# Two-port screw cap for HPLC solvent bottles

## Who needs it and why
Liquid chromatography labs change solvent bottles daily. The cap closes the bottle and leads two pump tubes into it.

## What it must do
- Carry two 1/8 inch (3.18 mm) tubes, each set to any depth by hand and held against a 10 N tug.
- Let the user change bottles without twisting the tubes.
- Close within two turns of the thread's first catch.
- Let the pump draw 10 mL/min with less than 100 Pa of suction in the bottle. The bottle is never pressurised.

## Limits
- At most 50 mm across and 55 mm high, fittings included; bottles stand close together under a shelf.
- At most 40 g, because the cap hangs on its tubes during a change.
- Hand torque: up to 2.5 N m on the cap, 0.2 to 0.4 N m on a fitting.
- 4 to 40 °C. Water, methanol, ethanol, isopropanol and acetonitrile.
- Whatever solvent, splashes or vapour touch must not shed additives into the bottle.

## What it must fit
- 38-430 glass neck: 37.2 mm over the thread, pitch 4.23 mm. The thread starts 7 mm below the rim and the shoulder is 24 mm below it. The bore is 25 to 31 mm, depending on the glassmaker. The standard cap thread is 37.6 mm, with crests at 35.2 mm.
- Standard 1/4-28 UNF flat-bottom ports, 6.4 to 8.5 mm deep. The pack adds two stock plugs and two stock fittings for 1/16 inch tube, which use the same ports.

## Business
- 10,000 a year.
- Factory cost under USD 9, with tooling spread over three years.
- The maker is a small plastics shop. Its tools take one material each, and assembly is by hand at a bench.

# The design

## What the brief comes down to

Three demands pull against each other. The cap must turn to close, but its tubes must not. Everything near the solvent must be inert, but inert plastics are heavy, soft and costly. The ports must be deep, but the cap must stay low.

The worst fitting load is 0.4 N m. With an assumed torque coefficient of 0.27, the thrust is 400 / (0.27 × 6.35) = 233 N. That thrust lands on the port's floor.

## Keeping the tubes still

| Option | Result |
|---|---|
| One-piece cap with ports | Twists both tubes at every change. Loses. |
| Collar over a loose ported disc | Tubes stay still, but the disc stays on the bottle when the collar comes off. Loses. |
| Collar turning on a captive insert | One object to handle, tubes stay still. Chosen. |
| Ports in a boss on top of the collar | With 3 mm of floor, the port floors rise from 23.2 to 32.2 mm and the cap from 46.8 to 55.8 mm. Just over the limit, and 9 mm taller for no gain. Loses. |
| Separate outer grip skirt | Two 2 mm walls, a 2 mm gap and 0.6 mm ribs need 6.6 mm a side; (50 − 37.6) / 2 leaves 6.2. Loses. |

So the ribs sit directly on the threaded wall, and the ports sink through the collar's top.

The insert goes in from below. Its 34.6 mm flange passes the 35.2 mm thread crests. A rounded 25.7 mm bead then snaps through a 25.1 mm opening, with 0.3 mm of overlap a side. No extra retaining part is needed. The journal is 24.7 mm, which leaves 0.2 mm a side. PTFE grows about 24.7 × 36 K × 0.00016 = 0.14 mm across the temperature range, so the collar still turns.

The collar can slide 0.8 mm along the insert. On closing, its ceiling presses on the flange. On opening, it meets the bead and lifts the insert. An upward tug on a tube pulls the broad flange against the ceiling, not the bead.

## Closing in under two turns

The sealing face lies 22 mm above the collar's mouth when the cap is shut. A thread running down to the mouth would need (22 − 7) / 4.23 = 3.5 turns. The lowest 8 mm is therefore a plain skirt, 39.6 mm across, that slips over the neck's thread. That leaves (22 − 8 − 7) / 4.23 = 1.65 turns. The mouth stops 2 mm above the bottle's shoulder.

## Sealing on glass

A bought flat washer of plasticiser-free EPDM, 2 mm thick, lies under the flange and reaches 34 mm, almost to the flange's edge. On a 31 mm bore this leaves (34 − 31) / 2 = 1.5 mm of it on the glass. A 27 × 2.5 mm O-ring behind the same lip would be centred on 30.8 mm, at the very edge of that glass.

The washer's groove is 1.7 mm deep, so the washer is squeezed 0.3 / 2 = 15% before the PTFE land inside it reaches the glass. In rubber of 60 Shore A this needs roughly 1.3 MPa over 250 mm², or some 330 N, and I estimate that it takes about 2 N m. Users apply up to 2.5 N m, so the land takes the rest on bores under 28.8 mm.

The groove's inner wall leans 30 degrees under a 28.8 mm lip. The washer's 28 mm hole is stretched by 3% over the lip and draws in behind it, so the washer does not drop off. The stretch also widens it, from 33.6 mm as cut to 34 mm. The groove is open outward, so that the squeezed washer can bulge. If half of the 0.3 × 2.6 = 0.8 mm² goes that way, it bulges 0.4 / 1.7 = 0.2 mm, and the collar's thread crests are 0.6 mm away.

FKM would swell in methanol and acetonitrile; EPDM resists both. A ring with an FEP jacket would resist them but hardly stretches over a lip.

Rubber on glass and polypropylene on PTFE rub at nearly the same radius, 15 to 16 mm. The rubber grips harder, so the collar should slip while the insert stands still.

## Holding a tube at any depth

A flanged tube end seals well but fixes the depth. A loose ferrule squeezed by a nut grips the tube anywhere.

The ferrule's throat is 3.15 mm on a 3.18 mm tube, so the tube stays put before tightening. The nut's internal cone is 15 degrees a side and the ferrule's nose is 11, so the nut bears on the thin end first. Half a turn advances it 0.45 mm and closes the nose by 0.45 × tan 15° = 0.12 mm a side. The same thrust seals the ferrule's flat face on the floor.

The ports are 8.5 mm deep, the deepest standard size. When tight, the nut is 5.8 mm in. A 6 mm spigot below the flange backs the floors. Without it they would be 1.35 mm thick, and the shear would be 233 / (π × 5.4 × 1.35) = 10 MPa, about PTFE's yield. With it they are 7.35 mm.

The ports stand 13.2 mm apart. This leaves 3.6 mm between the nut heads and about 2.6 mm of PTFE outside each port.

## Letting air in

A check valve would hold vapour back, but it adds parts and cost. For the flow alone, a plain 1 mm hole on the axis would be enough: at 10 mL/min, 128µLQ / πd⁴ is about 2 Pa. But a water drop caught in it can hold 4 × 0.072 / 0.001 = 288 Pa. The hole is therefore 3.5 mm right through, where a drop holds 4 × 0.072 / 0.0035 = 82 Pa.

## Materials and processes at 10,000 a year

The cost aim keeps machining to one piece. The 40 g limit also rules out a PTFE collar: at about 10 cm³ it would add some 13 g to the 31 g cap.

| Piece | Material | Process | What it asks of the shape |
|---|---|---|---|
| Collar | Polypropylene | Injection moulded, unscrewing core | 1.2° outside draft; thread up to the ceiling's corner radius; ribs hold the part while the core turns |
| Insert | PTFE | Turned, then milled and tapped | PTFE cannot be injection moulded; the tap stops 1.4 mm above the floor |
| Ferrule, 2 | ETFE | Injection moulded | Parted at the shoulder, away from both sealing faces |
| Nut, 2 | Acetal | Injection moulded, two slides for the thread | Tapered bore, drafted head |
| Washer | EPDM, plasticiser-free | Bought, cut from 2 mm sheet | Flat, with square edges |

Polypropylene nuts would be cheaper. However, I estimate 45 MPa of hoop stress in the nut's tip at 0.4 N m, which is above polypropylene's yield.

## Putting it together

1. Stretch the washer into the insert's groove.
2. Press the insert up through the collar until the bead snaps out; check that it turns.
3. Drop in the ferrules, flat face down.
4. Run each nut in until it just touches. Tightening without a tube would crush the ferrule.

## Check against the brief

| Target | Verdict |
|---|---|
| 50 mm across, 55 mm high | Met: 44 mm, and at most 47 mm with the nuts run in and the axial play taken up |
| 40 g | Met: 31 g |
| Two turns to close | Met: 1.65 with the thread start given |
| Suction under 100 Pa | Met by calculation: well under 1 Pa with the vent clear, and 82 Pa with a water drop caught in it; to be tested wet |
| Tubes not twisted | The collar turns freely when loose; slip under full closing torque is to be tested |
| Any tube depth, 10 N tug | Depth met; grip to be tested |
| 0.4 N m on fittings | Not met yet: the port's floor is loaded past PTFE's yield, as worked out below. Also to be tested: the nut's tip is only about 0.4 mm thick at its mouth, and the soft PTFE thread may creep, more so with the vent only (13.2 − 6.35 − 3.5) / 2 = 1.7 mm away |
| 2.5 N m on the cap, bores 25 to 31 mm | The land backs the washer all round up to a bore of about 28 mm. Above 28.8 mm the washer takes all the load. At 31 mm it still has 1.5 mm on the glass, or 153 mm², and 2.5 N m presses it with about 330 × 2.5 / 2 = 410 N, or 2.7 MPa. Its sealing, and its clearance from the collar's thread when squeezed, are to be tested on bores of 25 and 31 mm. Its squeeze and bulge at 2.7 MPa must be worked out first, as the 15% and 0.2 mm above belong to 1.3 MPa |
| No additives shed | PTFE and ETFE suit this; the washer is to have no plasticiser, but its order says only EPDM so far and must name the grade. It sees vapour and, on wide bores, splashes, and is to be tested |
| Solvents, 4 to 40 °C | Plastics suit, and so does the washer's EPDM, where FKM would swell in methanol and acetonitrile; the washer is a wear part |
| Stock plugs and fittings | Met only by those with a plain nose 3 mm long, because the tap stops short; the pack must use these |
| USD 9 | Not costed; moulded parts, one machined piece and snap assembly serve it. The parts, the stock plugs and fittings, and the tools spread over 30,000 caps must be costed before release |

Not settled yet: the open vent loses some vapour, more than a 1 mm hole would, and the bottle leaks if tipped. These solvents burn, so the pack must carry a warning, not in the model yet, to stand bottles in a spill tray, away from flames, and to carry them under a plain cap. The buyer must be asked whether that is enough or a check valve has to go in; the answer isn't in. The PTFE floor beds in at 233 N over 9.7 mm², or 24 MPa. That is over twice PTFE's yield of about 10 MPa, so the floor will creep and fittings may need retightening. Before release, the ferrules need a harder floor, for instance of PCTFE.

design.py (build123d, millimetres) builds the pieces and their assembly, and ends with product, the parts list, where each made piece names the folder of its shop programs. Its other words: bodies: what moves as one, the first standing still; joins: how the copies of a body hold; joints: a tree, each at 0 in the pose drawn; holds_by: the pair that keeps a setting, or hand, or load; stops: copies that meet at the end of a range; order: each copy with the way it comes from, and how far; show: about six seconds of the product at work; comes_out: pulls right out; yearly: how many are made in a year; spec: the ratings, loads, sizes and flows of such a product.

FILE: design.py
"""HPLC solvent reservoir cap: 38-430 collar, swivelling PTFE insert, two 1/4-28 tube fittings."""
from math import cos, radians, sqrt, tan

from build123d import *


# Collar
COLLAR_D, COLLAR_H, BAND_H, COLLAR_DRAFT = 44, 29.2, 9.5, 1.2
RIBS, RIB_H, RIB_R_FOOT, RIB_R_TOP, RIB_PHASE = 30, 0.6, 1, 0.85, 8.5
RIB_SETBACK = 0.05  # crests just inside the band's edge
TOP_WALL, OPENING_D, OPENING_LEAD, LEAD_ANGLE = 2.2, 25.1, 1, 30
CAP_THREAD_D, CAP_PITCH = 37.6, 4.23  # for a 38-430 bottle neck
NECK_LIP = 7  # the neck's pouring lip, from its rim down to the start of its thread
SKIRT_D, SKIRT_H, SKIRT_DRAFT = 39.6, 8, 1  # plain bore under the thread, so that the cap shuts within two turns
MOUTH_D, MOUTH_LEAD, CEILING_R = 40.8, 0.8, 1

# Insert; its origin is the middle of the face that meets the bottle's rim
BEAD_D, BEAD_R, INSERT_PROUD = 25.7, 1.1, 2.5
JOURNAL_D, END_PLAY = 24.7, 0.15
FLANGE_D, FLANGE_H, FLANGE_EDGE = 34.6, 5, 0.3  # passes the 35.2 crests of the collar's thread
SPIGOT_D, SPIGOT_H, SPIGOT_LEAD = 24.5, 6, 0.8  # backs the ports' floors and enters a 38-430 neck, bore 25 or more
PORT_SPACING = 13.2
PORT_D, PORT_PITCH = 6.35, 0.907  # 1/4-28 UNF, flat bottom
PORT_DEPTH, PORT_DRILL, PORT_LEAD = 8.5, 5.4, 0.2  # the deepest standard port
PORT_THREAD = 7.1  # the tap stops 1.5 pitches above the floor, so a plug needs a plain nose 3 long
TUBE_HOLE, TUBE_LEAD = 3.3, 0.2  # for 1/8 inch tube
VENT_D = 3.5  # on the axis; so wide that a water drop caught in it holds less than 100 Pa

# Flat washer, squeezed 15% when the PTFE land inside it meets the bottle's rim and shields it from splashes
WASHER_CUT, WASHER_HOLE, WASHER_H = 33.6, 28, 2
WASHER_D = 34  # once stretched; still on the glass of a 31 bore, and clear of the collar's thread
# Its groove is a half dovetail: the washer is stretched 3% over the land's lip, and is free to bulge outward
LIP_D, GROOVE_DEPTH, GROOVE_ANGLE, GROOVE_R = 28.8, 1.7, 30, 0.2

# Ferrule; its origin is the middle of the flat face that seals on the port's floor
FERRULE_D, FERRULE_BASE, FITTING_DRAFT = 5.15, 2.4, 0.5
FERRULE_BORE = 3.15  # snug on 1/8 inch tube, so that it stays where it is put
NOSE_D, NOSE_H, NOSE_ANGLE = 4.1, 1.5, 11
NOSE_MOUTH, NOSE_LEAD = 3.65, 0.5  # lead-in for the tube

# Nut; its origin is the middle of its tip
HEAD_D, HEAD_H, HEAD_CHAMFER, HEAD_EDGE = 9.6, 10.2, 0.6, 0.4
FLUTES, FLUTE_DEPTH, FLUTE_ROOT, FLUTE_ANGLE = 36, 0.25, 0.15, 35
HEAD_DRAFT, FLUTE_DRAFT = 0.6, 1.1
SHANK_SHOWN, SHANK_PLAIN = 4.9, 1.6
THREAD_TURNS = 4  # of the 1/4-28 UNF thread, above the port; inside the port it runs on to the tip and is drawn plain
THREAD_DEPTH, THREAD_ROOT, THREAD_FLANK = 0.5, 0.2, 30
NUT_BORE, NUT_LEAD, TIP_CHAMFER = 3.3, 0.6, 0.5  # the bore narrows toward the seat and aims the tube at the ferrule
SEAT_D, SEAT_ANGLE = 4.5, 15  # steeper than the ferrule, so that it closes the nose first
TIGHTEN = 180  # degrees past first touch that close the ferrule's nose 0.12 a side, into a tube


def slope(degrees):
    return tan(radians(degrees))


CEILING = COLLAR_H - TOP_WALL
SEAL_Z = CEILING - END_PLAY - FLANGE_H
INSERT_H = COLLAR_H + INSERT_PROUD - SEAL_Z
WASHER_Z = SEAL_Z + GROOVE_DEPTH - WASHER_H
ROOT_D = LIP_D - 2 * GROOVE_DEPTH * slope(GROOVE_ANGLE)
FLOOR_Z = SEAL_Z + INSERT_H - PORT_DEPTH
FERRULE_H = FERRULE_BASE + NOSE_H
SEAT_DEPTH = (SEAT_D - NUT_BORE) / 2 / slope(SEAT_ANGLE)
NUT_Z = FLOOR_Z + FERRULE_H - (SEAT_D - NOSE_D) / 2 / slope(SEAT_ANGLE)
ENGAGED = SEAL_Z + INSERT_H - NUT_Z
SHANK_L = ENGAGED + SHANK_SHOWN
NUT_L = SHANK_L + HEAD_H
PORTS = [(-PORT_SPACING / 2, 0), (PORT_SPACING / 2, 0)]

CAP_THREAD = {"male": False, "d": CAP_THREAD_D, "pitch": CAP_PITCH, "from": [0, 0, SKIRT_H], "to": [0, 0, CEILING - CEILING_R]}
NUT_THREAD = {"male": True, "d": PORT_D, "pitch": PORT_PITCH, "from": [0, 0, 0], "to": [0, 0, ENGAGED]}
PORT_THREADS = [{"male": False, "d": PORT_D, "pitch": PORT_PITCH, "from": [x, y, INSERT_H], "to": [x, y, INSERT_H - PORT_THREAD]} for x, y in PORTS]


def collar_r(z):
    """Radius of the collar's outside at height z."""
    return COLLAR_D / 2 - z * slope(COLLAR_DRAFT)


def head_r(z):
    """Radius over the ribs of a nut at height z."""
    return HEAD_D / 2 - (z - SHANK_L - HEAD_CHAMFER) * slope(HEAD_DRAFT)


def make_collar():
    thread_r, opening_r, skirt_r = CAP_THREAD_D / 2, OPENING_D / 2, SKIRT_D / 2
    skirt_top = SKIRT_H - (skirt_r - thread_r) * slope(LEAD_ANGLE)
    with BuildPart() as rib:
        for z, r in ((BAND_H, RIB_R_FOOT), (COLLAR_H, RIB_R_TOP)):
            with BuildSketch(Plane.XY.offset(z)), Locations((r + RIB_SETBACK - collar_r(z), 0)):
                Circle(r)
        loft()
    with BuildPart() as collar:
        # Smooth band, and the ribbed wall above it
        with BuildSketch(Plane.XZ):
            Polygon((0, 0), (collar_r(0), 0), (collar_r(BAND_H), BAND_H), (collar_r(BAND_H) - RIB_H, BAND_H),
                    (collar_r(COLLAR_H) - RIB_H, COLLAR_H), (0, COLLAR_H), align=None)
        revolve(axis=Axis.Z)
        with PolarLocations(0, RIBS, start_angle=RIB_PHASE):
            add(rib.part)
        # Plain skirt, threaded bore, and the opening with a lead-in for the bead
        with BuildSketch(Plane.XZ) as bore:
            Polygon((0, 0), (MOUTH_D / 2, 0), (skirt_r + (skirt_top - MOUTH_LEAD) * slope(SKIRT_DRAFT), MOUTH_LEAD),
                    (skirt_r, skirt_top), (thread_r, SKIRT_H), (thread_r, CEILING),
                    (opening_r + OPENING_LEAD * slope(LEAD_ANGLE), CEILING), (opening_r, CEILING + OPENING_LEAD),
                    (opening_r, COLLAR_H), (0, COLLAR_H), align=None)
            fillet(bore.vertices().sort_by_distance((thread_r, CEILING))[0], CEILING_R)
        revolve(axis=Axis.Z, mode=Mode.SUBTRACT)
    return collar.part


def make_insert():
    spigot_r, flange_r, journal_r = SPIGOT_D / 2, FLANGE_D / 2, JOURNAL_D / 2
    with BuildPart() as insert:
        # Spigot, flange, journal, and the round bead that keeps the collar captive
        with BuildSketch(Plane.XZ):
            Polygon((0, -SPIGOT_H), (spigot_r - SPIGOT_LEAD, -SPIGOT_H), (spigot_r, SPIGOT_LEAD - SPIGOT_H), (spigot_r, 0),
                    (flange_r, 0), (flange_r, FLANGE_H - FLANGE_EDGE), (flange_r - FLANGE_EDGE, FLANGE_H),
                    (journal_r, FLANGE_H), (journal_r, INSERT_H - BEAD_R), (BEAD_D / 2 - BEAD_R, INSERT_H), (0, INSERT_H), align=None)
            with Locations((BEAD_D / 2 - BEAD_R, INSERT_H - BEAD_R)):
                Circle(BEAD_R)
        revolve(axis=Axis.Z)
        # Washer's groove
        with BuildSketch(Plane.XZ) as groove:
            Polygon((LIP_D / 2, 0), (flange_r, 0), (flange_r, GROOVE_DEPTH), (ROOT_D / 2, GROOVE_DEPTH), align=None)
            fillet(groove.vertices().sort_by(Axis.X)[0], GROOVE_R)
        revolve(axis=Axis.Z, mode=Mode.SUBTRACT)
        # Flat-bottom ports, tube holes and the vent
        with Locations(Plane.XY.offset(INSERT_H)):
            with Locations(*PORTS):
                CounterSinkHole(PORT_D / 2, PORT_D / 2 + PORT_LEAD, PORT_THREAD, counter_sink_angle=90)
                Hole(PORT_DRILL / 2, PORT_DEPTH)
            Hole(VENT_D / 2)
        with Locations(Plane.XY.offset(INSERT_H - PORT_DEPTH)), Locations(*PORTS):
            CounterSinkHole(TUBE_HOLE / 2, TUBE_HOLE / 2 + TUBE_LEAD, counter_sink_angle=90)
    return insert.part


def make_washer():
    with BuildPart() as washer:
        # As stretched into its groove, with the hole drawn in behind the lip
        with BuildSketch(Plane.XZ):
            Polygon((LIP_D / 2, 0), (WASHER_D / 2, 0), (WASHER_D / 2, WASHER_H), (WASHER_HOLE / 2, WASHER_H),
                    (LIP_D / 2, WASHER_H - GROOVE_DEPTH), align=None)
        revolve(axis=Axis.Z)
    return washer.part


def make_ferrule():
    throat = FERRULE_H - NOSE_LEAD
    with BuildPart() as ferrule:
        with BuildSketch(Plane.XZ):
            Polygon((FERRULE_BORE / 2 + throat * slope(FITTING_DRAFT), 0), (FERRULE_D / 2 - FERRULE_BASE * slope(FITTING_DRAFT), 0),
                    (FERRULE_D / 2, FERRULE_BASE), (NOSE_D / 2 + NOSE_H * slope(NOSE_ANGLE), FERRULE_BASE),
                    (NOSE_D / 2, FERRULE_H), (NOSE_MOUTH / 2, FERRULE_H), (FERRULE_BORE / 2, throat), align=None)
        revolve(axis=Axis.Z)
    return ferrule.part


def make_nut():
    shank_r, mouth_r = PORT_D / 2, NUT_BORE / 2 + (NUT_L - NUT_LEAD - SEAT_DEPTH) * slope(FITTING_DRAFT)
    with BuildPart() as flute:
        for z in (SHANK_L, NUT_L):
            root = HEAD_D / 2 - FLUTE_DEPTH - (z - SHANK_L) * slope(FLUTE_DRAFT)
            mouth, flute_half = root + 2 * FLUTE_DEPTH, FLUTE_ROOT / 2 + 2 * FLUTE_DEPTH * slope(FLUTE_ANGLE)
            with BuildSketch(Plane.XY.offset(z)):
                Polygon((root, -FLUTE_ROOT / 2), (mouth, -flute_half), (mouth, flute_half), (root, FLUTE_ROOT / 2), align=None)
        loft()
    with BuildPart() as turn:
        with BuildLine():
            Helix(PORT_PITCH, PORT_PITCH, shank_r)
        with BuildSketch(Plane.XZ), Locations((shank_r - THREAD_DEPTH, 0)):
            reach = THREAD_DEPTH + 0.05
            groove_half = THREAD_ROOT / 2 + reach * slope(THREAD_FLANK)
            Polygon((0, -THREAD_ROOT / 2), (reach, -groove_half), (reach, groove_half), (0, THREAD_ROOT / 2), align=None)
        sweep(is_frenet=True)
    with BuildPart() as nut:
        # Shank and head, with the ferrule's seat below and a lead-in for the tube above
        with BuildSketch(Plane.XZ):
            Polygon((SEAT_D / 2, 0), (shank_r - TIP_CHAMFER, 0), (shank_r, TIP_CHAMFER), (shank_r, SHANK_L),
                    (HEAD_D / 2 - HEAD_CHAMFER, SHANK_L), (HEAD_D / 2, SHANK_L + HEAD_CHAMFER),
                    (head_r(NUT_L - HEAD_EDGE), NUT_L - HEAD_EDGE), (head_r(NUT_L) - HEAD_EDGE, NUT_L),
                    (mouth_r + NUT_LEAD, NUT_L), (mouth_r, NUT_L - NUT_LEAD), (NUT_BORE / 2, SEAT_DEPTH), align=None)
        revolve(axis=Axis.Z)
        # Thread above the port
        with Locations(*[(0, 0, SHANK_L - SHANK_PLAIN - (k + 1) * PORT_PITCH) for k in range(THREAD_TURNS)]):
            add(turn.part, rotation=(0, 0, 90), mode=Mode.SUBTRACT)
        # Straight knurl
        with PolarLocations(0, FLUTES, start_angle=180 / FLUTES):
            add(flute.part, mode=Mode.SUBTRACT)
    return nut.part


if __name__ == "__main__":
    ferrule, nut = make_ferrule(), make_nut()
    assembly = Compound(children=[
        Location((0, 0, 0)) * make_collar(),  # Collar-1
        Location((0, 0, SEAL_Z)) * make_insert(),  # Insert-1
        Location((0, 0, WASHER_Z)) * make_washer(),  # Washer-1
        *[Location((x, y, FLOOR_Z)) * ferrule for x, y in PORTS],  # Ferrule
        *[Location((x, y, NUT_Z)) * nut for x, y in PORTS],  # Nut
    ])

UP, DOWN = [0, 0, 1], [0, 0, -1]
BEAD_PLAY = round(INSERT_PROUD - BEAD_R - sqrt(BEAD_R ** 2 - (BEAD_R - (BEAD_D - OPENING_D) / 2) ** 2), 2)
NUT_OUT = round(ENGAGED / PORT_PITCH * 360)
CAP_TURN = round((CEILING - FLANGE_H - NECK_LIP - SKIRT_H) / CAP_PITCH * 360)
SQUEEZE_TURN = round((WASHER_H - GROOVE_DEPTH) / CAP_PITCH * 360)
SIDES = list(zip((1, 2), ("left", "right"), PORTS))
NUT_GRIP = [*PORTS[0], NUT_Z + NUT_L - HEAD_H / 2]
COLLAR_GRIP = [0, 0, (BAND_H + COLLAR_H) / 2]
FITTING = [["Nut-1", "Ferrule-1"], ["Nut-1", "Insert-1"]]

# Two stock plain-nosed 1/4-28 plugs and two stock fittings for 1/16 inch tube are packed loose and take the same ports
product = {
    "name": "HPLC solvent reservoir cap, two ports",
    "yearly": 10000,
    "pieces": {
        "Collar": {"folder": "collar", "material": "PP", "finish": "white plastic", "threads": [CAP_THREAD]},
        "Insert": {"folder": "insert", "material": "PTFE", "finish": "white plastic", "threads": PORT_THREADS},
        "Washer": {"bought": f"FLAT WASHER {WASHER_CUT}x{WASHER_HOLE}x{WASHER_H}, cut to order", "material": "rubber EPDM", "finish": "black rubber"},
        "Ferrule": {"folder": "ferrule", "material": "ETFE", "finish": "#e8e6dc plastic"},
        "Nut": {"folder": "nut", "material": "acetal (POM)", "finish": "#45a8d8 plastic", "threads": [NUT_THREAD]},
    },
    # The ferrules lie loose in their ports and come out on their tubes; here they stay with the insert
    "bodies": {"insert": ["Insert-1", "Washer-1", "Ferrule-1", "Ferrule-2"], "collar": ["Collar-1"], "left nut": ["Nut-1"], "right nut": ["Nut-2"]},
    "joins": [["Washer-1", "Insert-1", "snap"], ["Collar-1", "Insert-1", "snap"]],
    "joints": [
        {"name": "swivel", "type": "turn-slide", "on": "insert", "moves": "collar", "at": [0, 0, CEILING], "axis": UP, "range": [-END_PLAY, BEAD_PLAY]},
        *[{"name": f"{side} nut", "type": "screw", "on": "insert", "moves": f"{side} nut", "at": [x, y, NUT_Z], "axis": UP, "pitch": PORT_PITCH,
           "range": [-TIGHTEN, NUT_OUT], "comes_out": True, "holds_by": [f"Nut-{n}", f"Ferrule-{n}"]} for n, side, (x, y) in SIDES],
    ],
    "stops": [
        *[{"joint": "swivel.slide", "at": end, "between": ["Collar-1", "Insert-1"]} for end in (-END_PLAY, BEAD_PLAY)],
        # A nut touches its ferrule at 0 and stops by rising torque as the nose yields; the ferrule is drawn rigid
        *[{"joint": f"{side} nut", "at": -TIGHTEN, "between": [f"Nut-{n}", f"Ferrule-{n}"]} for n, side, at in SIDES],
    ],
    "order": [
        {"put": ["Insert-1"]},
        {"put": ["Washer-1"], "from": DOWN, "travel": 10},
        {"put": ["Collar-1"], "from": UP, "travel": 35},
        {"put": ["Ferrule-1", "Ferrule-2"], "from": UP, "travel": 12},
        {"put": ["Nut-1", "Nut-2"], "from": UP, "travel": 12},
    ],
    "show": [
        {"move": {"left nut": 1440, "right nut": 1440}, "seconds": 1.5},
        {"move": {"left nut": 0, "right nut": 0}, "seconds": 1.5},
        {"move": {"swivel.turn": -720}, "seconds": 3},
    ],
    "spec": {
        "size": [COLLAR_D, COLLAR_D, NUT_Z + NUT_L],
        "grams": 31,
        "mates": [["Collar-1", "38-430 cap"], ["Insert-1", "1/4-28 port"], ["Nut-1", "1/4-28 fitting"]],
        "wetted": ["Insert-1", "Ferrule-1", "Ferrule-2", "Washer-1"],
        "meets": ["water", "ethanol", "isopropanol", "methanol", "acetonitrile"],
        "range_c": [4, 40],
        "flows": [
            # The solvent runs inside the user's tubes, which pass through these bores
            *[{"of": "solvent", "bar": 0, "in": [x, y, SEAL_Z - SPIGOT_H + 0.5], "out": [x, y, NUT_Z + NUT_L - 1], "bore": 3.18} for x, y in PORTS],
            {"of": "air", "bar": 0, "in": [0, 0, SEAL_Z + INSERT_H - 0.5], "out": [0, 0, SEAL_Z - SPIGOT_H + 0.5], "bore": 3.4},
        ],
        "loads": [{"joint": "left nut", "newton_metres": 0.4}, {"on": "Nut-2", "newtons": 10, "way": UP}],
        "acts": [
            {"act": "take nut out", "joint": "left nut", "from": 0, "to": NUT_OUT, "grip": "Nut-1", "at": NUT_GRIP, "hold": "Insert-1",
             "by": FITTING, "curve": [[0, 10], [30, 5], [NUT_OUT, 3]], "source": "estimated"},
            # To set the depth, the hand grips the tube and feeds it through the started nut
            {"act": "slide nut and ferrule along the tube", "mate": "1/8 inch PTFE tube", "from": 0, "to": 200, "grip": "Nut-1", "at": NUT_GRIP, "hold": "tube",
             "by": ["tube rubbing in the ferrule"], "curve": [[0, 0], [20, 0.1], [24, 1], [200, 1]], "source": "worked"},
            {"act": "fitting nut", "joint": "left nut", "from": NUT_OUT, "to": -TIGHTEN, "grip": "Nut-1", "at": NUT_GRIP, "hold": "Insert-1",
             "by": FITTING, "curve": [[NUT_OUT, 3], [0, 10], [-TIGHTEN / 2, 120], [-TIGHTEN, 300]], "source": "usual hand torque"},
            {"act": "turn collar round the insert", "joint": "swivel.turn", "from": 0, "to": -360, "grip": "Collar-1", "at": COLLAR_GRIP, "hold": "Insert-1",
             "by": [["Collar-1", "Insert-1"]], "curve": [[0, 0.2], [-360, 0.2]], "source": "worked"},
            {"act": "screw cap on", "mate": "38-430 neck", "from": 0, "to": CAP_TURN, "grip": "Collar-1", "at": COLLAR_GRIP, "hold": "bottle",
             "by": ["Washer-1", ["Collar-1", "Insert-1"], "neck thread"],
             "curve": [[0, 20], [CAP_TURN - SQUEEZE_TURN, 30], [CAP_TURN - SQUEEZE_TURN / 2, 900], [CAP_TURN - 3, 1700], [CAP_TURN, 2000]], "source": "usual hand torque"},
            {"act": "screw cap off", "mate": "38-430 neck", "from": 0, "to": CAP_TURN, "grip": "Collar-1", "at": COLLAR_GRIP, "hold": "bottle",
             "by": ["Washer-1", ["Collar-1", "Insert-1"], "neck thread"],
             "curve": [[0, 1000], [3, 900], [SQUEEZE_TURN / 2, 350], [SQUEEZE_TURN, 30], [CAP_TURN, 20]], "source": "usual hand torque"},
            {"act": "lift", "mate": "38-430 neck", "from": 0, "to": 250, "grip": "Collar-1", "at": COLLAR_GRIP, "hold": "bottle",
             "by": ["weight"], "curve": [[0, 0.3], [250, 0.3]], "source": "worked"},
            {"act": "slacken nut", "joint": "left nut", "from": -TIGHTEN, "to": 180, "grip": "Nut-1", "at": NUT_GRIP, "hold": "Insert-1",
             "by": FITTING, "curve": [[-TIGHTEN, 150], [-TIGHTEN / 2, 60], [0, 10], [180, 5]], "source": "usual hand torque"},
        ],
    },
}
